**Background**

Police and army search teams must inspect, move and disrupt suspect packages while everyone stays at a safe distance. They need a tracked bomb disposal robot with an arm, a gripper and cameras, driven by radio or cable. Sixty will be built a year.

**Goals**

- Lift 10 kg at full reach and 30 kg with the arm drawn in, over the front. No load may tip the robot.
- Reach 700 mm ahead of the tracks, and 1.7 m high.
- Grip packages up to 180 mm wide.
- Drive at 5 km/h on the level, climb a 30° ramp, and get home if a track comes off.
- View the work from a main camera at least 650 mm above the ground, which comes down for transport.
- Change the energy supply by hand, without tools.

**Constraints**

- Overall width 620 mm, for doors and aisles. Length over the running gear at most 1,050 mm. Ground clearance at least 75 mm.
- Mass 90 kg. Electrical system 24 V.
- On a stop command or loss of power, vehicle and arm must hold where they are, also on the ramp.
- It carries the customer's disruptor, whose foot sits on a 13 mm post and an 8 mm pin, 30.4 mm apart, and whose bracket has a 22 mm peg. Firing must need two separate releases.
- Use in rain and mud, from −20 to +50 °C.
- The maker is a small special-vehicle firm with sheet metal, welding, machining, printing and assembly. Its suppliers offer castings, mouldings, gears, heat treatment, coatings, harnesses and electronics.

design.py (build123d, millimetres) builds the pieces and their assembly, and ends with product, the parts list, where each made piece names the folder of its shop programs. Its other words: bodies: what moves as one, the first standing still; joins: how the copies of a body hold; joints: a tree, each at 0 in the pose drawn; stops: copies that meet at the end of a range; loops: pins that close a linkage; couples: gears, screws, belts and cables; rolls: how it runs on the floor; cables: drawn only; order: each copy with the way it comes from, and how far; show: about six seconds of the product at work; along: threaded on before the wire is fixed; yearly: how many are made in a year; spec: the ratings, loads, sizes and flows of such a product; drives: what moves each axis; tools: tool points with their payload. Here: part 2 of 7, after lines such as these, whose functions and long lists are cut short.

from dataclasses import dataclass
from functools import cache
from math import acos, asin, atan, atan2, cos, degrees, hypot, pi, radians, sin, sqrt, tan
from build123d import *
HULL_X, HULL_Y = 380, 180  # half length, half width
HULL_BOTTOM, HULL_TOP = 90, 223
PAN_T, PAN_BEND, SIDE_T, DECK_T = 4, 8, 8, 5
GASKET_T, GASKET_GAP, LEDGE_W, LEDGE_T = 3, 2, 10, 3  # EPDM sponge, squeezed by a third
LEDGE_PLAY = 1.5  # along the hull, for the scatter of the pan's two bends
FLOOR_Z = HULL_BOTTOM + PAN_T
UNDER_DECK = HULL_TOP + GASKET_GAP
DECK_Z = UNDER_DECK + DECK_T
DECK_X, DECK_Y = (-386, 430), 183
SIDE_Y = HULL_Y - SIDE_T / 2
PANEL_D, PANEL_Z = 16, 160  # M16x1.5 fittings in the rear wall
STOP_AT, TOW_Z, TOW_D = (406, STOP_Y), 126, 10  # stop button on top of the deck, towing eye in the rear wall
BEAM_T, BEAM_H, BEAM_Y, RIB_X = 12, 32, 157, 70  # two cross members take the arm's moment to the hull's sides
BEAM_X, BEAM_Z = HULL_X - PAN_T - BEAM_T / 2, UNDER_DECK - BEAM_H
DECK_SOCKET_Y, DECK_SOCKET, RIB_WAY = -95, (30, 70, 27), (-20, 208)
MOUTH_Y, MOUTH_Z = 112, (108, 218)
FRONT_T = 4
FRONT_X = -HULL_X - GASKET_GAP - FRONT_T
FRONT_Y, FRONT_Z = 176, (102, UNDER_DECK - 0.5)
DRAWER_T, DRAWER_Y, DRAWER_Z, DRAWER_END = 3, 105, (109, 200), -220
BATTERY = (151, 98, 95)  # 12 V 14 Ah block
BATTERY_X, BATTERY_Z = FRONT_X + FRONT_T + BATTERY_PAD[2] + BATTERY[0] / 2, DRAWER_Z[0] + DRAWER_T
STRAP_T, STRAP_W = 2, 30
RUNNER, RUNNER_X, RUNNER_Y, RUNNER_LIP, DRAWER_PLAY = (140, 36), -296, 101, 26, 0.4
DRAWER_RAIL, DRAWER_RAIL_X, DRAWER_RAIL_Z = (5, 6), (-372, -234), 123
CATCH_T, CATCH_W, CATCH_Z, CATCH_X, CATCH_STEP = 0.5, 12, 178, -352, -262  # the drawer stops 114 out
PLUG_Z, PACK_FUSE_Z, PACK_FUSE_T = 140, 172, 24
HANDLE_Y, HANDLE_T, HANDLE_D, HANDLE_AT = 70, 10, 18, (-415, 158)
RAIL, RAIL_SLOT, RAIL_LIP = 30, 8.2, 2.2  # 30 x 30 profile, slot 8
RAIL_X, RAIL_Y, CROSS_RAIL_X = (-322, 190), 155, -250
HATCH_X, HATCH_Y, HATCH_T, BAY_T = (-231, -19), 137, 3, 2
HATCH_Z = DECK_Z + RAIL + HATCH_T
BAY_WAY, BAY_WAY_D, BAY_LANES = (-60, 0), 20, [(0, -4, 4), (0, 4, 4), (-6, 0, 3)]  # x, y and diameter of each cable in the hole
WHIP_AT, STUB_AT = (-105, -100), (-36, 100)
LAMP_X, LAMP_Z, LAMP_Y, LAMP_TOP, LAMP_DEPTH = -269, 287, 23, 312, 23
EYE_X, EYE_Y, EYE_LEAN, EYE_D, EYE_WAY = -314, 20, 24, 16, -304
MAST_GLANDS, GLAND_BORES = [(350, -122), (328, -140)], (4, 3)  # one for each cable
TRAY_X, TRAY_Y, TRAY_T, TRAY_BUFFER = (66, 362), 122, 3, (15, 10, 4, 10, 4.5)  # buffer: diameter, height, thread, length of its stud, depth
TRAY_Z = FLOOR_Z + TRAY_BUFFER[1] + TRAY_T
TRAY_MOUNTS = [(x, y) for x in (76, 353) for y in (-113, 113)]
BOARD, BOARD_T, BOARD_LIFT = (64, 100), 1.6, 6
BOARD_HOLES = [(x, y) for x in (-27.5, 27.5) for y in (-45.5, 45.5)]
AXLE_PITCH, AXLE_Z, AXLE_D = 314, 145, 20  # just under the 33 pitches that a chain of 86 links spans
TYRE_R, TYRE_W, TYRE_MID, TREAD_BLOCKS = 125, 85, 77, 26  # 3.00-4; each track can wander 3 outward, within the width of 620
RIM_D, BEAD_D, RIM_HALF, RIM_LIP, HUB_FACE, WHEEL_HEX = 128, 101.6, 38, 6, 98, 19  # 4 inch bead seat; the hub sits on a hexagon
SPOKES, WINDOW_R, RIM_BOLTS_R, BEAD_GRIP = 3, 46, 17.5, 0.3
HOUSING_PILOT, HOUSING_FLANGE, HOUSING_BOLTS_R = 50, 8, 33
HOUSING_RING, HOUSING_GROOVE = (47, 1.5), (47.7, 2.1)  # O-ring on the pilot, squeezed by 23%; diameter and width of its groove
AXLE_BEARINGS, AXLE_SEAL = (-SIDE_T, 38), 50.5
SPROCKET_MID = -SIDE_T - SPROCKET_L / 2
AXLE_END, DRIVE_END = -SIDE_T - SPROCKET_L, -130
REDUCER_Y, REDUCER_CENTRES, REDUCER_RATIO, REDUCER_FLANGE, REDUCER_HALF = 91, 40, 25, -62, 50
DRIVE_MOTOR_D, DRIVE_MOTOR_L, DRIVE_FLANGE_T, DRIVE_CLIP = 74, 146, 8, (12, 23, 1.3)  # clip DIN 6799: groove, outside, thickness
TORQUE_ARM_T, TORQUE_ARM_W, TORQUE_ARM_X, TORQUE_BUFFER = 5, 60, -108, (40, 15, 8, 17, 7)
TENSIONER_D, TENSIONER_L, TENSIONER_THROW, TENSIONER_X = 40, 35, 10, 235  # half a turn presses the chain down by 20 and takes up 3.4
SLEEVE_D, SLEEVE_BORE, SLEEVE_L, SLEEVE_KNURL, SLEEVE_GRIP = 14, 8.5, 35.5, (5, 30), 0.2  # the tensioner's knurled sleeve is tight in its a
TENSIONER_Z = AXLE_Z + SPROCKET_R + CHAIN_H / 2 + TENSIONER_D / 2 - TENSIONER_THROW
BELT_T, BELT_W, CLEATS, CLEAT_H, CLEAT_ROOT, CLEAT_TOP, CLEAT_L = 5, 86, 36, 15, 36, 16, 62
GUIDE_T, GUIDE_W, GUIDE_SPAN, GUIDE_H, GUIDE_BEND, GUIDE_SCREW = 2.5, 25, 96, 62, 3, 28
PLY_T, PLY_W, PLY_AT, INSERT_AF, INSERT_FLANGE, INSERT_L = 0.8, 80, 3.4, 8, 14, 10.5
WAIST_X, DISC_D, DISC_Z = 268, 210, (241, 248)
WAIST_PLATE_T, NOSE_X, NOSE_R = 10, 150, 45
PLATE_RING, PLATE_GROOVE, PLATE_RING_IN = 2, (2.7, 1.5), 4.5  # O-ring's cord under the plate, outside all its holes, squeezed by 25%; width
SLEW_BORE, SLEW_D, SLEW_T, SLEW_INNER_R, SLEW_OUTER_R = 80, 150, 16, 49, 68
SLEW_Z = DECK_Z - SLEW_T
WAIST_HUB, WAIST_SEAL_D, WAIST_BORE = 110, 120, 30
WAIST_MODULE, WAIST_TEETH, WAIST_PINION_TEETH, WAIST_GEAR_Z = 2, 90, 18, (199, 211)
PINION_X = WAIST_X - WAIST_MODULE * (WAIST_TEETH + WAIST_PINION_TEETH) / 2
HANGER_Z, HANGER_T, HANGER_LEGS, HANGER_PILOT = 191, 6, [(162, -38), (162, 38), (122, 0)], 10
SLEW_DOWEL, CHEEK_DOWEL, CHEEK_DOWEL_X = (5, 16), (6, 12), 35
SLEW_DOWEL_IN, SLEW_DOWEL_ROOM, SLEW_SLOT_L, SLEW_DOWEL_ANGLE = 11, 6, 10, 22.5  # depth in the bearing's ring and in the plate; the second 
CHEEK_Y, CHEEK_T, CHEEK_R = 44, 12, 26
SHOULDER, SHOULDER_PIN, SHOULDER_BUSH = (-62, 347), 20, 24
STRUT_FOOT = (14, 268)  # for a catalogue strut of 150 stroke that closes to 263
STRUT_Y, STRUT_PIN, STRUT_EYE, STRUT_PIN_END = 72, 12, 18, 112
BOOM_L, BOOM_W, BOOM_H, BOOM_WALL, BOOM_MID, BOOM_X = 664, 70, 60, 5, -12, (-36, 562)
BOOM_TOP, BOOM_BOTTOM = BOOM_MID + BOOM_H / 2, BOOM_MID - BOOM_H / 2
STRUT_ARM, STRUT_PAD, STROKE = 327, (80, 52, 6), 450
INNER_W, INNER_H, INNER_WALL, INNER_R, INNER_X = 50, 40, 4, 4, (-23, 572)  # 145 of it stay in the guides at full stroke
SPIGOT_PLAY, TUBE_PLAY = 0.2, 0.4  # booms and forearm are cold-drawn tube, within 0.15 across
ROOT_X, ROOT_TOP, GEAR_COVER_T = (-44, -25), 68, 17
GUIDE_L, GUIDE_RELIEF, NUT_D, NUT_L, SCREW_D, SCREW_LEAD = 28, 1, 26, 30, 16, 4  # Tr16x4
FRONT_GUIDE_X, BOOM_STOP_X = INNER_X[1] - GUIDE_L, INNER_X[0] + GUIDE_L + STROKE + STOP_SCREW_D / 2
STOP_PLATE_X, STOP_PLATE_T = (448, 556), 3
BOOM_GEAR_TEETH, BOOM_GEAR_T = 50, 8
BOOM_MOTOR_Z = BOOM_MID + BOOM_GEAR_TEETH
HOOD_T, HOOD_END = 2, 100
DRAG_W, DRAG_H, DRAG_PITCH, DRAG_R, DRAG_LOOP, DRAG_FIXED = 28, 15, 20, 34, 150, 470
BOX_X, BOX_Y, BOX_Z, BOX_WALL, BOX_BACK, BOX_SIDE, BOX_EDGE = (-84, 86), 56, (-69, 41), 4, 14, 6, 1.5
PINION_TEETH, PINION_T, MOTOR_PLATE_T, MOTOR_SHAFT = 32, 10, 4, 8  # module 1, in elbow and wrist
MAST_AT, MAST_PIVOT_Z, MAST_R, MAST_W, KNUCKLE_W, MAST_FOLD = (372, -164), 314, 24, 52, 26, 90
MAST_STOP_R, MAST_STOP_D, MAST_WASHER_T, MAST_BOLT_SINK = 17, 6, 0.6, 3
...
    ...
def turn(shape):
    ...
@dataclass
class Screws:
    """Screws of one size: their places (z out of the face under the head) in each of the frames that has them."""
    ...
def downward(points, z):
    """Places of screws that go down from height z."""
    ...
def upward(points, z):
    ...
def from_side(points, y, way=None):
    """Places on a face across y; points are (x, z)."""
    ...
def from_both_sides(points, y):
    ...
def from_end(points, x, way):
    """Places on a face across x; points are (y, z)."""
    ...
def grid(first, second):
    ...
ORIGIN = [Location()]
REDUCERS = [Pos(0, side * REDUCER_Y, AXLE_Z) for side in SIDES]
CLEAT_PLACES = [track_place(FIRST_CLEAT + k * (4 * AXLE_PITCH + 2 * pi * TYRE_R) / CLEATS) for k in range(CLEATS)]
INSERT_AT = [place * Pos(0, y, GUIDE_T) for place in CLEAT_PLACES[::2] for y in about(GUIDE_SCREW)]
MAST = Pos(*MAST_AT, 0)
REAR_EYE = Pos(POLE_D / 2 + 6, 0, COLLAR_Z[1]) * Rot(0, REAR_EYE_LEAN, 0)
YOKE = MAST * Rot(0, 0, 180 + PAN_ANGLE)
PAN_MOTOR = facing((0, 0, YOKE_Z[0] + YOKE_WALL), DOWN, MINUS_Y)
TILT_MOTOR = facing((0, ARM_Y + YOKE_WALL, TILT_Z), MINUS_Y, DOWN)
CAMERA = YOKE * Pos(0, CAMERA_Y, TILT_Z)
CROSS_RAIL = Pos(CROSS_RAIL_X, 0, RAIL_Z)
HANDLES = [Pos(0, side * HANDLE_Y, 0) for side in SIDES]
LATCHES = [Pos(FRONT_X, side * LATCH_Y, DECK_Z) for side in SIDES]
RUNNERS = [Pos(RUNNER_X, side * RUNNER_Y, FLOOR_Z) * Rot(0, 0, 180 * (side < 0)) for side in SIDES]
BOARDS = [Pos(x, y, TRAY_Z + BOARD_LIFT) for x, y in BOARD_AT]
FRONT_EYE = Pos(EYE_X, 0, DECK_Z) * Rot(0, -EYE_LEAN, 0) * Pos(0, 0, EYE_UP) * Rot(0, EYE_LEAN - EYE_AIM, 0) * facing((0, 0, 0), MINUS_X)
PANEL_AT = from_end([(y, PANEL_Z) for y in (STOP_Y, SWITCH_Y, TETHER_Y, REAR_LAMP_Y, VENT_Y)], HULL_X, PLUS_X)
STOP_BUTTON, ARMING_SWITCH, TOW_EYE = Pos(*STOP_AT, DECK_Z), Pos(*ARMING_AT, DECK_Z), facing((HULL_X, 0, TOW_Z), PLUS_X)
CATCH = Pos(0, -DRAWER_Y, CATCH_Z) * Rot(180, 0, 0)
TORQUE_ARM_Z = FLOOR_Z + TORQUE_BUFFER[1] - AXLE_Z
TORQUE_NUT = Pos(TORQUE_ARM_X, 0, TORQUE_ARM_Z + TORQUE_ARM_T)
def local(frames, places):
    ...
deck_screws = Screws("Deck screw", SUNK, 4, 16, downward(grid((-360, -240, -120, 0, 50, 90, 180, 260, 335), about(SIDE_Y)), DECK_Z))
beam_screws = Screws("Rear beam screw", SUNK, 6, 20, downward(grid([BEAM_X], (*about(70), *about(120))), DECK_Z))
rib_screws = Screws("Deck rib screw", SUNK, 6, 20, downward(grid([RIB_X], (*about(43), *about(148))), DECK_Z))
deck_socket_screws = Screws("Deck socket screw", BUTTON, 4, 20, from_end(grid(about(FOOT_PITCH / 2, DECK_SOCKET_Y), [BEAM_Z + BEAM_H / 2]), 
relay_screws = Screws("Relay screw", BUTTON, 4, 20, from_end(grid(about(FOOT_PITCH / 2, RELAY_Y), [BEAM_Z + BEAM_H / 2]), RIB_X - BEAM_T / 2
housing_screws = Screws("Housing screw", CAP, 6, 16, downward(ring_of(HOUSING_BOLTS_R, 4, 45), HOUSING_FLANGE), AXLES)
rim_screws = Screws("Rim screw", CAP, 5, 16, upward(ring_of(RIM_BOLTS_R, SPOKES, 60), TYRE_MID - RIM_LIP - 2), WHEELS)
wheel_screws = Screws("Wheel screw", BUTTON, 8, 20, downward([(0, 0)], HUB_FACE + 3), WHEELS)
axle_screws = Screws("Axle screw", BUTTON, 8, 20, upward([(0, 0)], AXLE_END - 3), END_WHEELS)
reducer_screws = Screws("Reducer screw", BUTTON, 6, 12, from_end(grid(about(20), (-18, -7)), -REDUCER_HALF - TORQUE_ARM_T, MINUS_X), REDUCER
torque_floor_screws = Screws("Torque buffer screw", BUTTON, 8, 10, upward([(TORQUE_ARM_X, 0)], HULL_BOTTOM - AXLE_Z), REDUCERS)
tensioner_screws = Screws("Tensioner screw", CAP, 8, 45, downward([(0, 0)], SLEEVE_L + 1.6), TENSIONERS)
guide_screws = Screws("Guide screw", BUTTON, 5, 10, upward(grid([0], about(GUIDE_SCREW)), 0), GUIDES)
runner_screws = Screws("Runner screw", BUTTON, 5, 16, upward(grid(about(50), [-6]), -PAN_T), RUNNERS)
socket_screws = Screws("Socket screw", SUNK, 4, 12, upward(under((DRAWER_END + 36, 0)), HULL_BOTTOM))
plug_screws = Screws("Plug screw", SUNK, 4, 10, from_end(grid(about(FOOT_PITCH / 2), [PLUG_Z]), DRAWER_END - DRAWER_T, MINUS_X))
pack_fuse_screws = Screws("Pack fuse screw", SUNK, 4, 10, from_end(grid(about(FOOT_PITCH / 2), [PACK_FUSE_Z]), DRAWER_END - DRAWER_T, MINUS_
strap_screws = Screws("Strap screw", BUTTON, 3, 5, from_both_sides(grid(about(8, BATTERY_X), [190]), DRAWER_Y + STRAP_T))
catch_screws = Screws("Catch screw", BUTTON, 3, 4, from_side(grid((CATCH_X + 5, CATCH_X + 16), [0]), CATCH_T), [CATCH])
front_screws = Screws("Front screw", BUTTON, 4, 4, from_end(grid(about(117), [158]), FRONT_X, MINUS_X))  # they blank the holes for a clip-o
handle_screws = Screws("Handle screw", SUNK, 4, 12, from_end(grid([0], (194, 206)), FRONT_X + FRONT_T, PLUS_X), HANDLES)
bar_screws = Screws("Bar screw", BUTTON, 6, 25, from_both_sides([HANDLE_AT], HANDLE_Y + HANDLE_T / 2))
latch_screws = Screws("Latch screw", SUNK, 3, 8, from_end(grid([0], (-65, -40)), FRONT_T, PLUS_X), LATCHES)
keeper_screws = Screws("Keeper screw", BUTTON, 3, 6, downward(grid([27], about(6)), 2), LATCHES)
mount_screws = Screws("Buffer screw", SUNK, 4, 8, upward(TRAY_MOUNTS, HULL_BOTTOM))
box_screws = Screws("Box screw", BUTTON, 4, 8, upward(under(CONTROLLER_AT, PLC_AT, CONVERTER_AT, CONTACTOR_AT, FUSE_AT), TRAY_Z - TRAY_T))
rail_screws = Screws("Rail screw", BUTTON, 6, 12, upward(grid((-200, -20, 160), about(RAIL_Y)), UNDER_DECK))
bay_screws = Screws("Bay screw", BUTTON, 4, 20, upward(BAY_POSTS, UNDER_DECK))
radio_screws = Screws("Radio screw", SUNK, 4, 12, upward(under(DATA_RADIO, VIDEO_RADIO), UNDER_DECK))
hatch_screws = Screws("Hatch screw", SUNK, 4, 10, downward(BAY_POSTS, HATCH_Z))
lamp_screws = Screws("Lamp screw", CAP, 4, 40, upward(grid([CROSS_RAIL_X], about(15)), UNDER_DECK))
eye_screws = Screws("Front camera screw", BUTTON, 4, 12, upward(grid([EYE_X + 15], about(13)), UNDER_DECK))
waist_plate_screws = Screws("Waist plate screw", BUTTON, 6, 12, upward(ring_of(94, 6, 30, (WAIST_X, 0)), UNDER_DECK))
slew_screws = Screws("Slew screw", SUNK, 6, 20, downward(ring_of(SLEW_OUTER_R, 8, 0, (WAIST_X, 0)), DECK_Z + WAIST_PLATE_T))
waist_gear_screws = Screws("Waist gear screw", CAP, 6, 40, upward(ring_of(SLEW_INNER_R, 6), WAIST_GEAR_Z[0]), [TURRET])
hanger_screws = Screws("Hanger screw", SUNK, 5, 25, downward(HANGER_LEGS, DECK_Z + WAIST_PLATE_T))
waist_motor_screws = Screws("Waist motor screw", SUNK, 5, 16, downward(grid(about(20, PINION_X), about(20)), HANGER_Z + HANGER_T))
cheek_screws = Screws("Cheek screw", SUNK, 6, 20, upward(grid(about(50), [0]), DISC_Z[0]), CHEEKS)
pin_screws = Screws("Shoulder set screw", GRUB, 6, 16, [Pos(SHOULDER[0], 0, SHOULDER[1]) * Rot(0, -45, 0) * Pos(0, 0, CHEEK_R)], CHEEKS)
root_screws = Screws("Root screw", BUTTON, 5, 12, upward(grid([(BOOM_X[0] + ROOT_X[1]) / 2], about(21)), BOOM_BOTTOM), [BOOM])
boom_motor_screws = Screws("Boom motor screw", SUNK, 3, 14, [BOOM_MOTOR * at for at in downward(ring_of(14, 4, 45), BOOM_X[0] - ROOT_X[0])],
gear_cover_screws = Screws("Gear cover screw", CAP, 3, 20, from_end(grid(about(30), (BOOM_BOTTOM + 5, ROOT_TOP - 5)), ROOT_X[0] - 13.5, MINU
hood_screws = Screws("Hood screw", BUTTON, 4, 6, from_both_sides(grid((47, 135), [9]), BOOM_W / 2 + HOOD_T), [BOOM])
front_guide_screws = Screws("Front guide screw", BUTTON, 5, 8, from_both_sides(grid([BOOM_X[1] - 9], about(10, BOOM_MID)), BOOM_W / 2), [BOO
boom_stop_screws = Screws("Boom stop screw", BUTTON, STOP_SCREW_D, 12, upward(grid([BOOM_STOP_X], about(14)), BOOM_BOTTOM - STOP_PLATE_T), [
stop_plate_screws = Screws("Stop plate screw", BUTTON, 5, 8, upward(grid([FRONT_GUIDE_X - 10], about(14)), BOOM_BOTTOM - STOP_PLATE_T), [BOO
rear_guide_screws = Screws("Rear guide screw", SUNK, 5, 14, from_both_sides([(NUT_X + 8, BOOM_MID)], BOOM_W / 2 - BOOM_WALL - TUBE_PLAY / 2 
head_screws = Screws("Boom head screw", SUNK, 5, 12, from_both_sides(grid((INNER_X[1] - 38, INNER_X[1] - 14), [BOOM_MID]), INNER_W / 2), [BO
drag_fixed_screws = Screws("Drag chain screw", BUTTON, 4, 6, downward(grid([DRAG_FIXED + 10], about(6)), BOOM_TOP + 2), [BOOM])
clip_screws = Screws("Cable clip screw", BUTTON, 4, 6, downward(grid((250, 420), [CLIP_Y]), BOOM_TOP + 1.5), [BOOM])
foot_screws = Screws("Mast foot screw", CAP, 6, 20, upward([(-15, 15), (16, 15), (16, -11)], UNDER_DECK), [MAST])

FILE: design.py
brace_leg_screws = Screws("Brace leg screw", CAP, 5, 45, downward([(BRACE / 2 - MAST_R - BRACE_L, 0)], UNDER_DECK + 45.2), [MAST])
mast_bolts = Screws("Mast bolt", CAP, 10, 60, from_side([(0, MAST_PIVOT_Z)], MAST_W / 2 - MAST_BOLT_SINK), [MAST])
collar_screws = Screws("Collar set screw", GRUB, 4, 4, from_side([(0, sum(COLLAR_Z) / 2)], COLLAR_W / 2), [MAST])
post_screws = Screws("Post peg screw", GRUB, 4, 12, from_both_sides([(0, POLE_Z[1] - 7)], POLE_D / 2 - POLE_WALL + 12), [MAST])  # threaded in the post; the tips peg the pole
rear_eye_screws = Screws("Rear camera screw", BUTTON, 3, 10, [REAR_EYE * at for at in upward(grid([18], about(7)), -5)], [MAST])
HEAD_MOTOR_HOLES = downward(grid([27], about(9)), YOKE_WALL)
head_motor_screws = Screws("Head motor screw", SUNK, 3, 8, local([PAN_MOTOR, TILT_MOTOR], HEAD_MOTOR_HOLES), [YOKE])
yoke_lid_screws = Screws("Yoke lid screw", BUTTON, 3, 6, downward(grid(about(20.5), [CAMERA_Y]), YOKE_Z[1] + YOKE_COVER_T), [YOKE])
yoke_cover_screws = Screws("Yoke cover screw", BUTTON, 3, 8, from_side(grid(about(20.5), [YOKE_Z[1] + 27]), YOKE_Y[1] + YOKE_COVER_T), [YOKE])
yoke_cheek_screws = Screws("Yoke cheek screw", SUNK, 3, 16, from_side(grid(about(20), (YOKE_Z[0] + 7, YOKE_Z[1] - 9)), YOKE_Y[0] - YOKE_CHEEK_T), [YOKE])
camera_screws = Screws("Camera screw", SUNK, 3, 10, upward(grid((-30, 15), [0]), -CAMERA_H / 2), [CAMERA])
camera_back_screws = Screws("Camera back screw", SUNK, 3, 10, from_both_sides([(CAMERA_X[0] + 5, 0)], CAMERA_W / 2), [CAMERA])

# ================================================================ hull
def make_hull_pan():
    with BuildPart() as pan:
        prism(across_y(HULL_Y - SIDE_T), channel(about(HULL_X), HULL_BOTTOM, HULL_TOP, PAN_T, PAN_BEND), 2 * (HULL_Y - SIDE_T))
        prism(across_x(-HULL_X), panel(about(MOUTH_Y), MOUTH_Z, 2), PAN_T, CUT)
        drill(PANEL_AT, PANEL_D + 0.3, PAN_T)
        drill([TOW_EYE], TOW_D + 0.3, PAN_T)
        for frame in REDUCERS:
            torque_floor_screws.clear(PAN_T, at=frame.inverse())
        for frame in RUNNERS:
            runner_screws.clear(PAN_T, at=frame.inverse())
        socket_screws.clear(PAN_T)
        mount_screws.clear(PAN_T)
    return pan.part


def make_hull_side():
    corner, stations = PAN_BEND + PAN_T, [(x, AXLE_Z) for x in (-AXLE_PITCH, 0, AXLE_PITCH)]
    with BuildPart() as side:
        with BuildSketch(across_y(SIDE_T / 2)):
            add(outline([(-HULL_X, UNDER_DECK), (-HULL_X, HULL_BOTTOM, corner), (HULL_X, HULL_BOTTOM, corner), (HULL_X, UNDER_DECK)]))
        extrude(amount=SIDE_T)
        seat(from_both_sides(stations, SIDE_T / 2), HOUSING_PILOT, SIDE_T / 2)
        drill(from_side([p for centre in stations for p in ring_of(HOUSING_BOLTS_R, 4, 45, centre)], SIDE_T / 2), housing_screws.d, SIDE_T)
        drill(from_side(grid(about(TENSIONER_X), [TENSIONER_Z]), SIDE_T / 2), tensioner_screws.d, SIDE_T)
        deck_screws.tap(at=Pos(0, SIDE_Y, 0))
    return side.part


def make_seal_ledge():  # carries the gasket inside the deck screws, so that the deck seats on metal; the gaps at its ends are welded shut and dressed flush
    with BuildPart() as ledge:
        with BuildSketch(level(HULL_TOP - LEDGE_T)):
            Rectangle(2 * (HULL_X - PAN_T) - LEDGE_PLAY, LEDGE_W)
        extrude(amount=LEDGE_T)
    return ledge.part


def make_rear_beam():
    side, ledge = HULL_Y - SIDE_T, HULL_TOP - LEDGE_T
    half = [(side, BEAM_Z), (side, ledge), (BEAM_Y, ledge), (BEAM_Y, UNDER_DECK)]
    with BuildPart() as beam:
        prism(across_x(BEAM_X - BEAM_T / 2), outline(half + [(-y, z) for y, z in half[::-1]]), BEAM_T)
        beam_screws.tap()
    return beam.part


def make_deck_rib():
    with BuildPart() as rib:
        prism(across_x(RIB_X - BEAM_T / 2), panel(about(BEAM_Y), (BEAM_Z, UNDER_DECK)), BEAM_T)
        rib_screws.tap()
        deck_socket_screws.clear(BEAM_T)
        relay_screws.clear(BEAM_T)
        drill(from_end([RIB_WAY], RIB_X + BEAM_T / 2, PLUS_X), 14, BEAM_T)
    return rib.part


def make_deck_gasket():
    with BuildPart() as gasket:
        with BuildSketch(level(HULL_TOP)):
            Rectangle(2 * HULL_X, 2 * (HULL_Y - SIDE_T))
            add(panel((PAN_T + 2 - HULL_X, HULL_X - PAN_T), about(HULL_Y - SIDE_T - LEDGE_W), 4), mode=CUT)
        extrude(amount=GASKET_T)
    return gasket.part


def make_deck():
    with BuildPart() as deck:
        with BuildSketch(level(UNDER_DECK)):
            add(panel(DECK_X, about(DECK_Y), 4))
            with Locations((WAIST_X, 0)):
                Circle(SLEW_D / 2 + 1, mode=CUT)
            with Locations(BAY_WAY):
                Circle(BAY_WAY_D / 2, mode=CUT)
            with Locations((CROSS_RAIL_X, 0), (EYE_WAY, 0)):
                Circle(3, mode=CUT)
        extrude(amount=DECK_T)
        for screws in (deck_screws, beam_screws, rib_screws, rail_screws, bay_screws, radio_screws, lamp_screws, eye_screws, waist_plate_screws):
            screws.clear(DECK_T)
        foot_screws.clear(DECK_T, at=MAST.inverse())
        drill(downward(HANGER_LEGS, DECK_Z), HANGER_PILOT + 0.5, DECK_T)
        drill([STOP_BUTTON, ARMING_SWITCH], PANEL_D + 0.3, DECK_T)
        brace_leg_screws.tap(at=MAST.inverse())
        drill(downward(MAST_GLANDS, DECK_Z), 12, DECK_T)  # M12x1.5 glands
        for frame in LATCHES:
            keeper_screws.tap(at=frame.inverse())
    return deck.part


def make_drawer_front():
    with BuildPart() as front:
        with BuildSketch(across_x(FRONT_X)):
            add(panel(about(FRONT_Y), FRONT_Z, 4))
        extrude(amount=FRONT_T)
        for frame in HANDLES:
            handle_screws.clear(FRONT_T, at=frame.inverse())
        for frame in LATCHES:
            latch_screws.clear(FRONT_T, at=frame.inverse())
        front_screws.tap()
    return front.part


def make_drawer_gasket():
    with BuildPart() as gasket:
        with BuildSketch(across_x(FRONT_X + FRONT_T)):
            add(panel(about(MOUTH_Y + 12), FRONT_Z, 4))
            add(panel(about(MOUTH_Y + 2), (MOUTH_Z[0] - 1, MOUTH_Z[1] + 1), 2), mode=CUT)
        extrude(amount=GASKET_T)
    return gasket.part


def make_drawer_tray():
    start, bend = FRONT_X + FRONT_T, 2 * DRAWER_T
    inner_x, inner_z, top = DRAWER_END - DRAWER_T, DRAWER_Z[0] + DRAWER_T, PACK_FUSE_Z + 13
    with BuildPart() as tray:
        prism(across_x(start), channel(about(DRAWER_Y), *DRAWER_Z, DRAWER_T, DRAWER_T), DRAWER_END - bend - 4 - start)
        end_wall = [(start, DRAWER_Z[0]), (DRAWER_END, DRAWER_Z[0], bend), (DRAWER_END, top), (inner_x, top), (inner_x, inner_z, DRAWER_T), (start, inner_z)]
        prism(across_y(DRAWER_Y - bend - 4), outline(end_wall), 2 * (DRAWER_Y - bend - 4))
        strap_screws.tap()
        catch_screws.tap(at=CATCH.inverse())
        plug_screws.clear(DRAWER_T)
        pack_fuse_screws.clear(DRAWER_T)
    return tray.part


def make_battery_strap():
    with BuildPart() as strap:
        section = channel(about(DRAWER_Y + STRAP_T), BATTERY_Z + BATTERY[2] + STRAP_T, 183, STRAP_T, STRAP_T)
        prism(across_x(BATTERY_X - STRAP_W / 2), section, STRAP_W)
        strap_screws.clear(STRAP_T)
    return strap.part


def make_drawer_runner():
    length, width = RUNNER
    height, end, lip = DRAWER_Z[0] - FLOOR_Z, length / 2, DRAWER_Y + DRAWER_PLAY - RUNNER_Y
    low, high = about(DRAWER_RAIL[1] / 2 + DRAWER_PLAY, DRAWER_RAIL_Z - FLOOR_Z)
    groove = [(-end, low - 2), (8 - end, low), (end - 8, low), (end, low - 2), (end, high + 2), (end - 8, high), (8 - end, high), (-end, high + 2)]
    with BuildPart() as runner:
        with BuildSketch(level(0)):  # the lip steers the drawer onto its socket
            Polygon((8 - end, lip), (end - 8, lip), (end, lip + 1.5), (end, width / 2), (-end, width / 2), (-end, lip + 1.5), align=None)
        extrude(amount=height + RUNNER_LIP)
        with BuildSketch(across_y(width / 2)):
            Polygon((-end, 0), (end, 0), (end, height - 2), (end - 8, height), (8 - end, height), (-end, height - 2), align=None)
        extrude(amount=width)
        block(about(end), (lip, width / 2), (0, height))
        prism(across_y(lip + DRAWER_RAIL[0]), outline(groove), DRAWER_RAIL[0], CUT)  # holds the drawer down by its rail
        drill(downward([(at.position.X, at.position.Y) for at in runner_screws.places], height), runner_screws.d, height)
    return runner.part


def make_drawer_rail():  # welded in its chamfers and dressed flush
    with BuildPart() as rail:
        with BuildSketch(across_x(DRAWER_RAIL_X[0])):
            Rectangle(*DRAWER_RAIL)
        extrude(amount=DRAWER_RAIL_X[1] - DRAWER_RAIL_X[0])
        chamfer(rail.edges().filter_by(Axis.X).group_by(Axis.Y)[0], 2)
    return rail.part


def make_drawer_catch():  # its step meets the hull's wall; a finger presses it in to take the drawer right out
    line = [(CATCH_X, 0), (CATCH_X + 24, 0), (CATCH_STEP, 5.5), (CATCH_STEP, 11.5), (CATCH_STEP + 16, 6)]
    with BuildPart() as catch:
        prism(level(-CATCH_W / 2), bent_strip(line, CATCH_T, 4 * CATCH_T), CATCH_W)
        catch_screws.clear(CATCH_T)
    return catch.part


def make_handle_arm():
    x, z = HANDLE_AT
    boss = HANDLE_D / 2 + 2
    with BuildPart() as arm:
        with BuildSketch(mode=Mode.PRIVATE) as side:
            add(outline([(FRONT_X, 213), (x - 9, 209, 36), (x - 9, z), (x + 5, z), (x + 5, 186, 16), (FRONT_X, 188)]))
            with Locations(HANDLE_AT):
                Circle(boss)
        prism(across_y(HANDLE_T / 2), eased(side.face(), 5.5), HANDLE_T)
        drill(from_side([HANDLE_AT], HANDLE_T / 2), CLEAR[bar_screws.d], HANDLE_T)
        handle_screws.tap()
    return arm.part


HANDLE_BAR = Round(HANDLE_T / 2 - HANDLE_Y, [(HANDLE_D, HANDLE_Y - HANDLE_T / 2)])


def make_handle_bar():
    with BuildPart() as bar:
        turn(HANDLE_BAR)
        bar_screws.tap(at=facing((HANDLE_AT[0], 0, HANDLE_AT[1]), PLUS_Y))
    return bar.part


def make_electronics_tray():
    with BuildPart() as tray:
        with BuildSketch(level(TRAY_Z - TRAY_T)):
            add(panel(TRAY_X, about(TRAY_Y), 6))
        extrude(amount=TRAY_T)
        drill(downward(TRAY_MOUNTS, TRAY_Z), CLEAR[TRAY_BUFFER[2]], TRAY_T)
        box_screws.clear(TRAY_T)
        drill(local(BOARDS, downward(BOARD_HOLES, -BOARD_LIFT)), 4.2, TRAY_T)  # M3 clinch standoffs
    return tray.part


def make_driver_board():
    with BuildPart() as board:
        with BuildSketch():
            Rectangle(*BOARD)
            with Locations(*BOARD_HOLES):
                Circle(1.6, mode=CUT)
        extrude(amount=BOARD_T)
    return board.part


# ================================================================ deck fittings
def rail_section():
    half, lip = RAIL / 2, RAIL / 2 - RAIL_LIP
    flank = [(RAIL_SLOT / 2, half + 1), (RAIL_SLOT / 2, lip), (8.2, lip, 0.5), (8.2, 9.8, 0.5), (4.4, 6, 0.5)]
    with BuildSketch() as section:
        RectangleRounded(RAIL, RAIL, 2)
        with PolarLocations(0, 4):
            add(outline(flank + [(-x, *rest) for x, *rest in flank[::-1]]), mode=CUT)
        Circle(3.4, mode=CUT)
        with GridLocations(23.2, 23.2, 2, 2):
            Circle(2, mode=CUT)
    return section.face()


def make_long_rail():
    with BuildPart() as rail:
        prism(across_x(RAIL_X[0]), rail_section(), RAIL_X[1] - RAIL_X[0])
    return rail.part


def make_cross_rail():
    half = RAIL_Y - RAIL / 2
    with BuildPart() as rail:
        prism(across_y(half), rail_section(), 2 * half)
        lamp_screws.clear(DECK_T + RAIL, at=CROSS_RAIL)
        drill(downward([(0, 0)], RAIL / 2), 6, RAIL)
    return rail.part


def make_radio_bay():  # a splash cover for sealed radios; it drains at its corners
    x, y, top, gap = (HATCH_X[0] + 3, HATCH_X[1] - 3), about(HATCH_Y - 3), DECK_Z + RAIL, 2 * BAY_T + 1
    with BuildPart() as bay:
        prism(across_x(x[0] + gap), channel(y, DECK_Z, top, BAY_T, BAY_T), x[1] - x[0] - 2 * gap)
        prism(across_y(y[1] - gap), channel(x, DECK_Z, top, BAY_T, BAY_T), 2 * (y[1] - gap))
        bay_screws.clear(DECK_T + BAY_T)
        radio_screws.clear(DECK_T + BAY_T)
        drill(downward([BAY_WAY], DECK_Z + BAY_T), BAY_WAY_D, BAY_T)
    return bay.part


def make_hatch():
    with BuildPart() as hatch:
        with BuildSketch(level(HATCH_Z - HATCH_T)):
            add(panel(HATCH_X, about(HATCH_Y), 2))
            with Locations(WHIP_AT, STUB_AT):
                Circle(3.3, mode=CUT)
        extrude(amount=HATCH_T)
        hatch_screws.clear(HATCH_T)
    return hatch.part


def make_lamp_housing():
    foot, top = DECK_Z + RAIL, LAMP_TOP
    with BuildPart() as housing:
        with BuildSketch(across_y(LAMP_Y)):
            Polygon((LAMP_X, foot), (-243, foot), (-238, LAMP_Z), (-248, top), (LAMP_X, top), align=None)
        extrude(amount=2 * LAMP_Y)
        prism(across_x(LAMP_X), panel(about(18), about(15, LAMP_Z - 1), 4), LAMP_DEPTH, CUT)
        lamp_screws.tap()
        drill(upward([(CROSS_RAIL_X, 0)], foot), 6, 15)
    return housing.part


def make_lamp_lens():
    foot, top = DECK_Z + RAIL, LAMP_TOP
    with BuildPart() as lens:
        with BuildSketch(across_y(LAMP_Y)):
            Polygon((LAMP_X, foot), (LAMP_X, top), (LAMP_X - 3, top), (LAMP_X - 10, LAMP_Z), (LAMP_X - 2, foot), align=None)
        extrude(amount=2 * LAMP_Y)
    return lens.part


def make_front_camera_housing():
    length, depth = 44, 32
    nose = polar(length, 90 + EYE_LEAN, (EYE_X, DECK_Z))
    heel = (EYE_X + depth / cos(radians(EYE_LEAN)), DECK_Z)
    with BuildPart() as housing:
        with BuildSketch(across_y(EYE_Y)):
            add(outline([(EYE_X, DECK_Z), heel, (*polar(depth, EYE_LEAN, nose), 1.5), (*nose, 1.5)]))
        extrude(amount=2 * EYE_Y)
        rod([FRONT_EYE], EYE_D + 0.1, (-25, 5), CUT)
        drill_point([FRONT_EYE], EYE_D + 0.1, 25)
        eye_screws.tap()
        drill(upward([(EYE_WAY, 0)], DECK_Z), 6, 30)
    return housing.part


# ================================================================ running gear
HOUSING_RING_Z = -SIDE_T / 2
GROOVED_PILOT = list(zip((HOUSING_PILOT - 0.1, HOUSING_GROOVE[0], HOUSING_PILOT - 0.1), (*about(HOUSING_GROOVE[1] / 2, HOUSING_RING_Z), 0)))
AXLE_HOUSING = Round(-SIDE_T, [*GROOVED_PILOT, (80, HOUSING_FLANGE), (54, 58)], [(42 - SEAT_GRIP, AXLE_BEARINGS[0] + 12), (37, AXLE_BEARINGS[1]), (42 - SEAT_GRIP, 58)])
AXLE_SPACER = Round(AXLE_BEARINGS[0] + 12, [(26, AXLE_BEARINGS[1])], [(AXLE_D + 0.1, AXLE_BEARINGS[1])], 0.3)
AXLE_SHANK = AXLE_D - 0.02  # g6, for the H7 bores of sprockets and reducer; only the two bearing seats are k5
AXLE_LENGTHS = [length for z in AXLE_BEARINGS for length in ((AXLE_SHANK, z), (journal("6004"), z + 12))] + [(25, TYRE_MID), (21.5, HUB_FACE - 1)]

DRIVE_CLIP_Z = DRIVE_END - DRIVE_CLIP[2] - 0.05
STUB_AXLE, DRIVE_AXLE = Round(AXLE_END + 1, AXLE_LENGTHS), Round(DRIVE_END - 4.5, [(17, DRIVE_CLIP_Z), (DRIVE_CLIP[0], DRIVE_END), *AXLE_LENGTHS])
SPROCKET_KEY, REDUCER_KEY = (SPROCKET_MID, 28), (REDUCER_Y - HULL_Y, 28)  # middle, length
RIM_FACE, RIM_BACK_FACE = TYRE_MID + RIM_HALF, TYRE_MID - RIM_HALF
RIM = Round(TYRE_MID, [(BEAD_D, RIM_FACE - RIM_LIP), (RIM_D, RIM_FACE)], [(WHEEL_HEX, HUB_FACE), (40, 102, RIM_FACE)])
RIM_BACK = Round(RIM_BACK_FACE, [(RIM_D, RIM_BACK_FACE + RIM_LIP), (BEAD_D, TYRE_MID)], [(2 * WINDOW_R, TYRE_MID - RIM_LIP - 2), (25.1, TYRE_MID)])
END_WASHER = Round(0, [(30, 3)], [(8.5, 3)])
TENSIONER = Round(0, [(TENSIONER_D, TENSIONER_L)])
TENSIONER_SLEEVE = Round(0, [(SLEEVE_D + SLEEVE_GRIP, SLEEVE_L)], [(SLEEVE_BORE, SLEEVE_L)], 0.3)
VALVE = polar(38, 0)


def make_axle_housing():
    with BuildPart() as housing:
        turn(AXLE_HOUSING)
        housing_screws.clear(HOUSING_FLANGE)
    return housing.part


def make_axle_spacer():  # takes the end screw's pull past the balls
    with BuildPart() as spacer:
        turn(AXLE_SPACER)
    return spacer.part


def wheel_flats():
    prism(level(TYRE_MID), panel(about(15), about(15)) - hexagon(WHEEL_HEX - 0.05), HUB_FACE - TYRE_MID, CUT)


def make_stub_axle():
    with BuildPart() as axle:
        turn(STUB_AXLE)
        wheel_flats()
        keyseat(AXLE_D, *SPROCKET_KEY)
        wheel_screws.tap()
        axle_screws.tap()
    return axle.part


def make_drive_axle():
    with BuildPart() as axle:
        turn(DRIVE_AXLE)
        wheel_flats()
        keyseat(AXLE_D, *SPROCKET_KEY)
        keyseat(AXLE_D, *REDUCER_KEY)
        wheel_screws.tap()
    return axle.part


def spoke_window():
    """One of the three swept openings: blunt ahead, drawn out to a tail along the rim."""
    with BuildSketch() as window:
        with BuildLine():
            ThreePointArc(polar(WINDOW_R, -48), polar(WINDOW_R, 0), polar(WINDOW_R, 57))
            ThreePointArc(polar(WINDOW_R, 57), polar(30, 27), polar(23.5, -22))
            ThreePointArc(polar(23.5, -22), polar(33.5, -43), polar(WINDOW_R, -48))
        make_face()
        corners = window.vertices()
        fillet(corners.sort_by(Axis.Y)[-1], 2.6)
        fillet(window.vertices().sort_by_distance((*polar(23.5, -22), 0))[0], 9)
        fillet(window.vertices().sort_by_distance((*polar(WINDOW_R, -48), 0))[0], 4)
    return window.face()


def make_rim():
    with BuildPart() as rim:
        turn(RIM)
        with BuildSketch(level(TYRE_MID)):
            Circle(WINDOW_R + 0.5)
            Circle(22.5, mode=CUT)
        extrude(amount=14, mode=CUT)
        with BuildSketch(level(TYRE_MID)):
            with PolarLocations(0, SPOKES):
                add(spoke_window())
        extrude(amount=RIM_HALF, mode=CUT)
        block((WINDOW_R - 4, BEAD_D), about(4.5), (TYRE_MID, TYRE_MID + 9), CUT)  # valve notch
        prism(level(TYRE_MID), hexagon(WHEEL_HEX), HUB_FACE - TYRE_MID, CUT)
        rim_screws.tap()
    return rim.part


def make_rim_back():
    with BuildPart() as back:
        turn(RIM_BACK)
        rim_screws.clear(RIM_LIP + 2)
    return back.part


def make_end_washer():
    with BuildPart() as washer:
        turn(END_WASHER)
    return washer.part


def make_torque_arm():  # the reducer rides on its axle, and only leans on the floor through this arm and a rubber buffer
    line = [(TORQUE_ARM_X - TORQUE_BUFFER[0] / 2, TORQUE_ARM_Z), (-REDUCER_HALF, TORQUE_ARM_Z), (-REDUCER_HALF, 0)]
    with BuildPart() as arm:
        prism(across_y(TORQUE_ARM_W / 2), bent_strip(line, TORQUE_ARM_T, 1.5 * TORQUE_ARM_T), TORQUE_ARM_W)
        reducer_screws.clear(TORQUE_ARM_T)
        drill([TORQUE_NUT], CLEAR[TORQUE_BUFFER[2]], TORQUE_ARM_T)
    return arm.part


def make_chain_tensioner():
    with BuildPart() as bobbin:
        turn(TENSIONER)
        seat(downward([(-TENSIONER_THROW, 0)], TENSIONER_L), SLEEVE_D, TENSIONER_L)
    return bobbin.part


def make_tensioner_sleeve():  # the screw clamps this, not the acetal, which creeps and shrinks in the cold; the knurl keeps the eccentric from turning on it
    with BuildPart() as sleeve:
        turn(TENSIONER_SLEEVE)
    return sleeve.part


def insert_blank():
    """Hexagonal, so that it can't turn in the rubber."""
    with BuildPart() as blank:
        prism(level(0), hexagon(INSERT_AF), INSERT_L)
        prism(level(INSERT_L - 3), hexagon(INSERT_FLANGE), 3)
    return blank.part


def cord_ply():
    with BuildPart() as ply:
        with BuildSketch(across_y(PLY_W / 2)):
            SlotCenterToCenter(2 * AXLE_PITCH, 2 * (TYRE_R + PLY_AT + PLY_T))
            SlotCenterToCenter(2 * AXLE_PITCH, 2 * (TYRE_R + PLY_AT), mode=CUT)
        extrude(amount=PLY_W)
    return ply.part


def track_inlay():
    """What the track is moulded round: the cord ply, and the inserts whose flanges lie behind it."""
    blank = insert_blank()
    return cord_ply() + [at * blank for at in INSERT_AT]


def make_track(inlay=True):
    foot, room = BELT_T - 2, track_inlay()
    with BuildPart() as cleat:
        with BuildSketch(across_y(BELT_W / 2 - 3)):
            add(outline([(-CLEAT_ROOT / 2, foot), (CLEAT_ROOT / 2, foot), (CLEAT_TOP / 2, BELT_T + CLEAT_H, 2), (-CLEAT_TOP / 2, BELT_T + CLEAT_H, 2)]))
        extrude(amount=BELT_W - 6)
        ends = [(-BELT_W / 2 + 3, foot), (BELT_W / 2 - 3, foot), (BELT_W / 2 - 3, BELT_T + 4), (CLEAT_L / 2, BELT_T + CLEAT_H), (-CLEAT_L / 2, BELT_T + CLEAT_H), (-BELT_W / 2 + 3, BELT_T + 4)]
        prism(across_x(-CLEAT_ROOT / 2), outline(ends), CLEAT_ROOT, Mode.INTERSECT)
    with BuildPart() as track:
        with BuildSketch(across_y(BELT_W / 2)):
            SlotCenterToCenter(2 * AXLE_PITCH, 2 * (TYRE_R + BELT_T))
            SlotCenterToCenter(2 * AXLE_PITCH, 2 * TYRE_R, mode=CUT)
        extrude(amount=BELT_W)
        add([place * cleat.part for place in CLEAT_PLACES])
        cut(CLEAT_PLACES[::2], Solid.make_box(GUIDE_W + 0.6, GUIDE_SPAN, 2 * GUIDE_T).translate((-GUIDE_W / 2 - 0.3, -GUIDE_SPAN / 2, -GUIDE_T)))
        if inlay:
            add(room, mode=CUT)
    return track.part


def make_track_guide():
    with BuildPart() as guide:
        prism(across_x(-GUIDE_W / 2), channel(about(GUIDE_SPAN / 2), GUIDE_T, GUIDE_T - GUIDE_H, GUIDE_T, GUIDE_BEND), GUIDE_W)
        fillet(guide.edges().filter_by(Axis.Y).group_by(Axis.Z)[0], 10)
        for x in about(4.5):
            for side in BOTH:
                block(about(1.25, x), about(5, side * (GUIDE_SPAN / 2 - 4)), (-8, GUIDE_T), CUT)  # slots through each bend
        guide_screws.clear(GUIDE_T)
    return guide.part


# ================================================================ waist and shoulder
WAIST_DISC = Round(DECK_Z - 5, [(SLEW_BORE - SLIP, DECK_Z), (WAIST_HUB, DISC_Z[0]), (DISC_D, DISC_Z[1])], [(WAIST_BORE, DISC_Z[1])], 1)
WAIST_GEAR = Round(WAIST_GEAR_Z[0], [(WAIST_MODULE * (WAIST_TEETH + 2), WAIST_GEAR_Z[1]), (WAIST_HUB, SLEW_Z), (SLEW_BORE - SLIP, SLEW_Z + 4)], [(WAIST_BORE + 30, SLEW_Z + 4)])
WAIST_PINION_BLANK = Round(HANGER_T + 1, [(WAIST_MODULE * (WAIST_PINION_TEETH + 2), HANGER_T + 15)], [(12, HANGER_T + 15)])
CHEEK_OUT = CHEEK_Y + CHEEK_T / 2
SHOULDER_BOLT = Round(BOOM_W / 2 - BOOM_WALL + 0.5, [(SHOULDER_PIN - SLIP, CHEEK_OUT), (24, CHEEK_OUT + 3.5)])
SLEW_DOWEL_AT = ring_of(SLEW_OUTER_R, 2, SLEW_DOWEL_ANGLE)
EYE_IN, EYE_OUT, CLIP_T = STRUT_Y - STRUT_EYE / 2, STRUT_Y + STRUT_EYE / 2, 1.15  # DIN 6799 size 9
STRUT_JOURNAL = [(STRUT_PIN - 0.05, EYE_OUT + 0.2), (9, EYE_OUT + 0.2 + CLIP_T), (STRUT_PIN - 0.05, STRUT_PIN_END)]
STRUT_SHAFT = Round(-STRUT_PIN_END, [(STRUT_PIN - 0.05, -EYE_OUT - 0.2 - CLIP_T), (9, -EYE_OUT - 0.2), *STRUT_JOURNAL], edge=0.3)
STRUT_SPACER = Round(CHEEK_OUT, [(18, EYE_IN - 0.1)], [(STRUT_PIN, EYE_IN - 0.1)])
BOSS_FACE = EYE_IN - 6
STRUT_STUD = Round(EYE_IN - 22, [(10, EYE_IN - 9), (8, BOSS_FACE), (20, EYE_IN - 0.1), *STRUT_JOURNAL], edge=0.3)


def teardrop(inset=0):
    """The waist plate's outline, or a line inset from it."""
    slope = degrees(acos((DISC_D / 2 - NOSE_R) / (WAIST_X - NOSE_X)))
    tail, nose = [[polar(radius - inset, angle, (x, 0)) for angle in (slope - 180, middle, 180 - slope)] for radius, x, middle in ((DISC_D / 2, WAIST_X, 0), (NOSE_R, NOSE_X, 180))]
    return Face(Wire([Edge.make_three_point_arc(*tail), Edge.make_line(tail[2], nose[2]), Edge.make_three_point_arc(*nose[::-1]), Edge.make_line(nose[0], tail[0])]))


def make_waist_plate():
    outer, inner = about(PLATE_GROOVE[0] / 2, PLATE_RING_IN)
    dowel_hole, dowel_slot = [(WAIST_X + x, y) for x, y in SLEW_DOWEL_AT]  # both are blind, so that the plate stays tight
    with BuildPart() as plate:
        with BuildSketch(level(DECK_Z)):
            add(teardrop())
        extrude(amount=WAIST_PLATE_T)
        prism(level(DECK_Z), teardrop(outer) - teardrop(inner), PLATE_GROOVE[1], CUT)
        seat(downward([(WAIST_X, 0)], DECK_Z + WAIST_PLATE_T), WAIST_SEAL_D, WAIST_PLATE_T)
        slew_screws.clear(WAIST_PLATE_T)
        hanger_screws.clear(WAIST_PLATE_T)
        seat(upward(HANGER_LEGS, DECK_Z), HANGER_PILOT, 4)
        drill_point(upward(HANGER_LEGS, DECK_Z), HANGER_PILOT, 4)
        for hole in (seat, drill_point):
            hole(upward([dowel_hole], DECK_Z), SLEW_DOWEL[0] + DOWEL_PLAY, SLEW_DOWEL_ROOM)
        with BuildSketch(level(DECK_Z)):
            with Locations(dowel_slot):
                SlotOverall(SLEW_SLOT_L, SLEW_DOWEL[0] + DOWEL_PLAY, rotation=SLEW_DOWEL_ANGLE)
        extrude(amount=SLEW_DOWEL_ROOM, mode=CUT)
        drill(waist_plate_screws.places, waist_plate_screws.d, DECK_T + WAIST_PLATE_T)
    return plate.part


def make_waist_disc():
    with BuildPart() as disc:
        turn(WAIST_DISC)
        waist_gear_screws.tap()
        seat(downward(grid(about(CHEEK_DOWEL_X), about(CHEEK_Y)), DISC_Z[1]), CHEEK_DOWEL[0], 5)
        for side in BOTH:
            cheek_screws.clear(DISC_Z[1] - DISC_Z[0], at=Pos(0, side * CHEEK_Y, 0))
    return disc.part


def make_waist_gear():
    with BuildPart() as gear:
        turn(WAIST_GEAR)
        cut_teeth(WAIST_MODULE, WAIST_TEETH, WAIST_GEAR_Z)
        waist_gear_screws.clear(SLEW_Z - WAIST_GEAR_Z[0])
    return gear.part


def make_waist_pinion():
    face = (WAIST_PINION_BLANK.start, WAIST_PINION_BLANK.end)
    with BuildPart() as pinion:
        turn(WAIST_PINION_BLANK)
        cut_teeth(WAIST_MODULE, WAIST_PINION_TEETH, face)
        keyway(12, face)
    return pinion.part


def make_waist_motor_hanger():
    with BuildPart() as hanger:
        with BuildSketch(level(HANGER_Z)):
            add(outline([(112, -16, 10), (140, -48, 10), (188, -48, 10), (188, 48, 10), (140, 48, 10), (112, 16, 10)]))
        extrude(amount=HANGER_T)
        rod(downward(HANGER_LEGS, 0), 15, (HANGER_Z, UNDER_DECK))
        rod(downward(HANGER_LEGS, 0), HANGER_PILOT - 0.05, (UNDER_DECK, DECK_Z + 3))  # pilots in the waist plate
        seat(upward([(PINION_X, 0)], HANGER_Z), 24, HANGER_T)
        waist_motor_screws.clear(HANGER_T)
        hanger_screws.tap()
    return hanger.part


def make_turret_cheek():
    foot = DISC_Z[1]
    front, back = polar(CHEEK_R, 50, SHOULDER), polar(CHEEK_R, 200, SHOULDER)
    with BuildPart() as cheek:
        with BuildSketch(mode=Mode.PRIVATE) as side:
            add(outline([(-60, foot), (58, foot), (58, 284, 14), (18, 286, 10), front, SHOULDER, back, (-60, 280, 30)]))
            with Locations(SHOULDER):
                Circle(CHEEK_R)
        prism(across_y(CHEEK_T / 2), eased(side.face(), 10), CHEEK_T)
        seat(from_side([SHOULDER], CHEEK_T / 2), SHOULDER_PIN, CHEEK_T)
        seat(from_side([STRUT_FOOT], CHEEK_T / 2), STRUT_PIN, CHEEK_T)
        cheek_screws.tap()
        seat(upward(grid(about(CHEEK_DOWEL_X), [0]), foot), CHEEK_DOWEL[0] + DOWEL_PLAY, 9)
        drill(pin_screws.places, pin_screws.d, CHEEK_R - 5)
    return cheek.part


def make_shoulder_pin():  # fast in its cheek, so that the inner boom passes between the two; a low head clears the strut's motor
    with BuildPart() as pin:
        turn(SHOULDER_BOLT)
    return pin.part


def make_strut_axle():
    with BuildPart() as axle:
        turn(STRUT_SHAFT)
    return axle.part


def make_strut_spacer():
    with BuildPart() as spacer:
        turn(STRUT_SPACER)
    return spacer.part


def make_strut_boss():
    length, width, thickness = STRUT_PAD
    with BuildPart() as boss:
        with BuildSketch(level(BOOM_W / 2)):  # the pad spreads the strut's load to the corners of the boom
            add(panel(about(length / 2), about(width / 2, BOOM_MID), 12))
        extrude(amount=thickness)
        rod(ORIGIN, 24, (BOOM_W / 2, BOSS_FACE))
        rod(ORIGIN, 13.9, (BOOM_W / 2 - 4, BOOM_W / 2))
        thread(downward([(0, 0)], BOSS_FACE), 10, 18)
    return boss.part


def make_strut_pin():
    with BuildPart() as pin:
        turn(STRUT_STUD)
        for side in BOTH:
            block(about(2, side * 10.5), about(10), (BOSS_FACE, EYE_IN), CUT)  # spanner flats, 17 across
    return pin.part


# ================================================================ telescopic boom
BOOM_BORE = (BOOM_W - 2 * BOOM_WALL, BOOM_H - 2 * BOOM_WALL)
INNER_BORE = (INNER_W - 2 * INNER_WALL, INNER_H - 2 * INNER_WALL)
SCREW_GEAR = Round(0, [(BOOM_GEAR_TEETH + 2, BOOM_GEAR_T), (16, BOOM_GEAR_T + 1)], [(MOTOR_SHAFT, BOOM_GEAR_T + 1)], 0.3)
SCREW_SPACER = Round(ROOT_X[0] + 8, [(17, ROOT_X[1] - 8)], [(12.1, ROOT_X[1] - 8)], 0.3)
GEAR_WASHER = Round(0, [(16, 3)], [(4.5, 0.77), (4.5, 8.96, 3)], 0)  # countersunk for M4


def boom_section(size, play=0, radius=0, middle=BOOM_MID):
    """A rectangle about the boom's centre line, play smaller than size."""
    return panel(about((size[0] - play) / 2), about((size[1] - play) / 2, middle), radius)


def make_outer_boom():
    length = BOOM_X[1] - BOOM_X[0]
    with BuildPart() as boom:
        with BuildSketch(across_x(BOOM_X[0])):
            add(boom_section((BOOM_W, BOOM_H), radius=3))
            add(boom_section(BOOM_BORE), mode=CUT)
        extrude(amount=length)
        seat(from_both_sides([(0, 0)], BOOM_W / 2), SHOULDER_BUSH, BOOM_WALL)
        drill(from_both_sides([(STRUT_ARM, 0)], BOOM_W / 2), 14, BOOM_WALL)
        root_screws.clear(BOOM_WALL)
        drill(front_guide_screws.places, front_guide_screws.d, BOOM_WALL)
        for screws in (boom_stop_screws, stop_plate_screws):
            drill(screws.places, screws.d, STOP_PLATE_T + BOOM_WALL)
        hood_screws.tap()
        drag_fixed_screws.tap()
        clip_screws.tap()
    return boom.part


def make_stop_plate():
    with BuildPart() as plate:
        prism(level(BOOM_BOTTOM - STOP_PLATE_T), panel(STOP_PLATE_X, about(BOOM_W / 2 - 3), 4), STOP_PLATE_T)
        boom_stop_screws.clear(STOP_PLATE_T)
        stop_plate_screws.clear(STOP_PLATE_T)
    return plate.part


def make_root_block():
    axis = [(0, BOOM_MID)]
    with BuildPart() as root:
        prism(across_x(ROOT_X[0]), panel(about(BOOM_W / 2), (BOOM_BOTTOM, ROOT_TOP), 3), BOOM_X[0] - ROOT_X[0])
        prism(across_x(BOOM_X[0]), boom_section(BOOM_BORE, TUBE_PLAY, 4), ROOT_X[1] - BOOM_X[0])
        drill(from_end(axis, ROOT_X[1], PLUS_X), 23, ROOT_X[1] - ROOT_X[0])
        bearing_seat(from_end(axis, ROOT_X[1], PLUS_X) + from_end(axis, ROOT_X[0], MINUS_X), "7001")
        seat(from_end([(0, BOOM_MOTOR_Z)], ROOT_X[0], MINUS_X), 18, BOOM_X[0] - ROOT_X[0])
        root_screws.tap()
        boom_motor_screws.clear(BOOM_X[0] - ROOT_X[0])
        drill(gear_cover_screws.places, gear_cover_screws.d, 22)
    return root.part


def make_screw_spacer():
    with BuildPart() as spacer:
        turn(SCREW_SPACER)
    return spacer.part


def make_gear_cover():
    back = ROOT_X[0] - GEAR_COVER_T
    with BuildPart() as cover:
        prism(across_x(back), panel(about(BOOM_W / 2), (BOOM_BOTTOM, ROOT_TOP), 3), GEAR_COVER_T)
        chamfer(cover.faces().sort_by(Axis.X)[0].edges(), BOX_EDGE)
        with BuildSketch(across_x(back + 3)):
            with Locations((0, (BOOM_MID + BOOM_MOTOR_Z) / 2)):
                SlotCenterToCenter(BOOM_GEAR_TEETH, BOOM_GEAR_TEETH + 5, rotation=90)
        extrude(amount=GEAR_COVER_T, mode=CUT)
        gear_cover_screws.clear(GEAR_COVER_T, head_room=4)
    return cover.part


def make_boom_gear():
    with BuildPart() as gear:
        turn(SCREW_GEAR)
        cut_teeth(1, BOOM_GEAR_TEETH, (0, BOOM_GEAR_T))
        keyway(MOTOR_SHAFT, (0, SCREW_GEAR.end))
    return gear.part


def make_gear_washer():
    with BuildPart() as washer:
        turn(GEAR_WASHER)
    return washer.part


def make_motor_hood():
    outside, bend, skirt, nose = BOOM_W / 2 + HOOD_T, 2 * HOOD_T, 2, DRAG_LOOP
    side = [(BOOM_X[0], BOOM_TOP + 2), (26, BOOM_TOP + 2), (38, skirt, 3), (nose, skirt, 3), (nose, 44, 3), (HOOD_END - bend - 3, 44), (HOOD_END - bend - 3, ROOT_TOP), (BOOM_X[0], ROOT_TOP)]
    front = [(BOOM_X[0], ROOT_TOP), (HOOD_END, ROOT_TOP, bend), (HOOD_END, BOOM_TOP + 12), (HOOD_END - HOOD_T, BOOM_TOP + 12), (HOOD_END - HOOD_T, ROOT_TOP - HOOD_T, HOOD_T), (BOOM_X[0], ROOT_TOP - HOOD_T)]
    with BuildPart() as hood:
        prism(across_x(BOOM_X[0]), channel(about(outside), ROOT_TOP, skirt, HOOD_T, HOOD_T), nose - BOOM_X[0])
        prism(across_y(outside), outline(side), 2 * outside, Mode.INTERSECT)
        prism(across_y(outside - bend - 2), outline(front), 2 * (outside - bend - 2))
        hood_screws.clear(HOOD_T)
    return hood.part


def make_front_guide():
    with BuildPart() as guide:
        prism(across_x(FRONT_GUIDE_X), boom_section(BOOM_BORE, TUBE_PLAY, 3), BOOM_X[1] - FRONT_GUIDE_X)
        prism(across_x(BOOM_X[1]), boom_section((BOOM_W, BOOM_H), radius=3), INNER_X[1] - BOOM_X[1])
        prism(across_x(FRONT_GUIDE_X), boom_section((INNER_W, INNER_H), -TUBE_PLAY, INNER_R + 0.1), INNER_X[1] - FRONT_GUIDE_X, CUT)
        drill(front_guide_screws.places, front_guide_screws.d + 0.2, 12)
    return guide.part


def make_inner_boom():
    with BuildPart() as tube:
        with BuildSketch(across_x(INNER_X[0])):
            add(boom_section((INNER_W, INNER_H), radius=INNER_R))
            add(boom_section(INNER_BORE), mode=CUT)
        extrude(amount=INNER_X[1] - INNER_X[0])
        drill(rear_guide_screws.places, CLEAR[rear_guide_screws.d], 12)
        head_screws.clear(INNER_WALL)
    return tube.part


def make_rear_guide():  # its sides bear near the corners only, clear of the walls that the strut bosses are welded to
    side = (BOOM_BORE[0] - TUBE_PLAY) / 2
    relief = [(side - GUIDE_RELIEF, -9), (side, -15), (side + 1, -15), (side + 1, 15), (side, 15), (side - GUIDE_RELIEF, 9)]
    with BuildPart() as guide:
        with BuildSketch(across_x(INNER_X[0])):
            add(boom_section(BOOM_BORE, TUBE_PLAY, 3))
            add(boom_section((INNER_W, INNER_H), -TUBE_PLAY / 2, INNER_R + 0.1), mode=CUT)
            for way in BOTH:
                add(outline([(way * y, BOOM_MID + z) for y, z in relief]), mode=CUT)
        extrude(amount=GUIDE_L)
        rear_guide_screws.clear(6)
    return guide.part
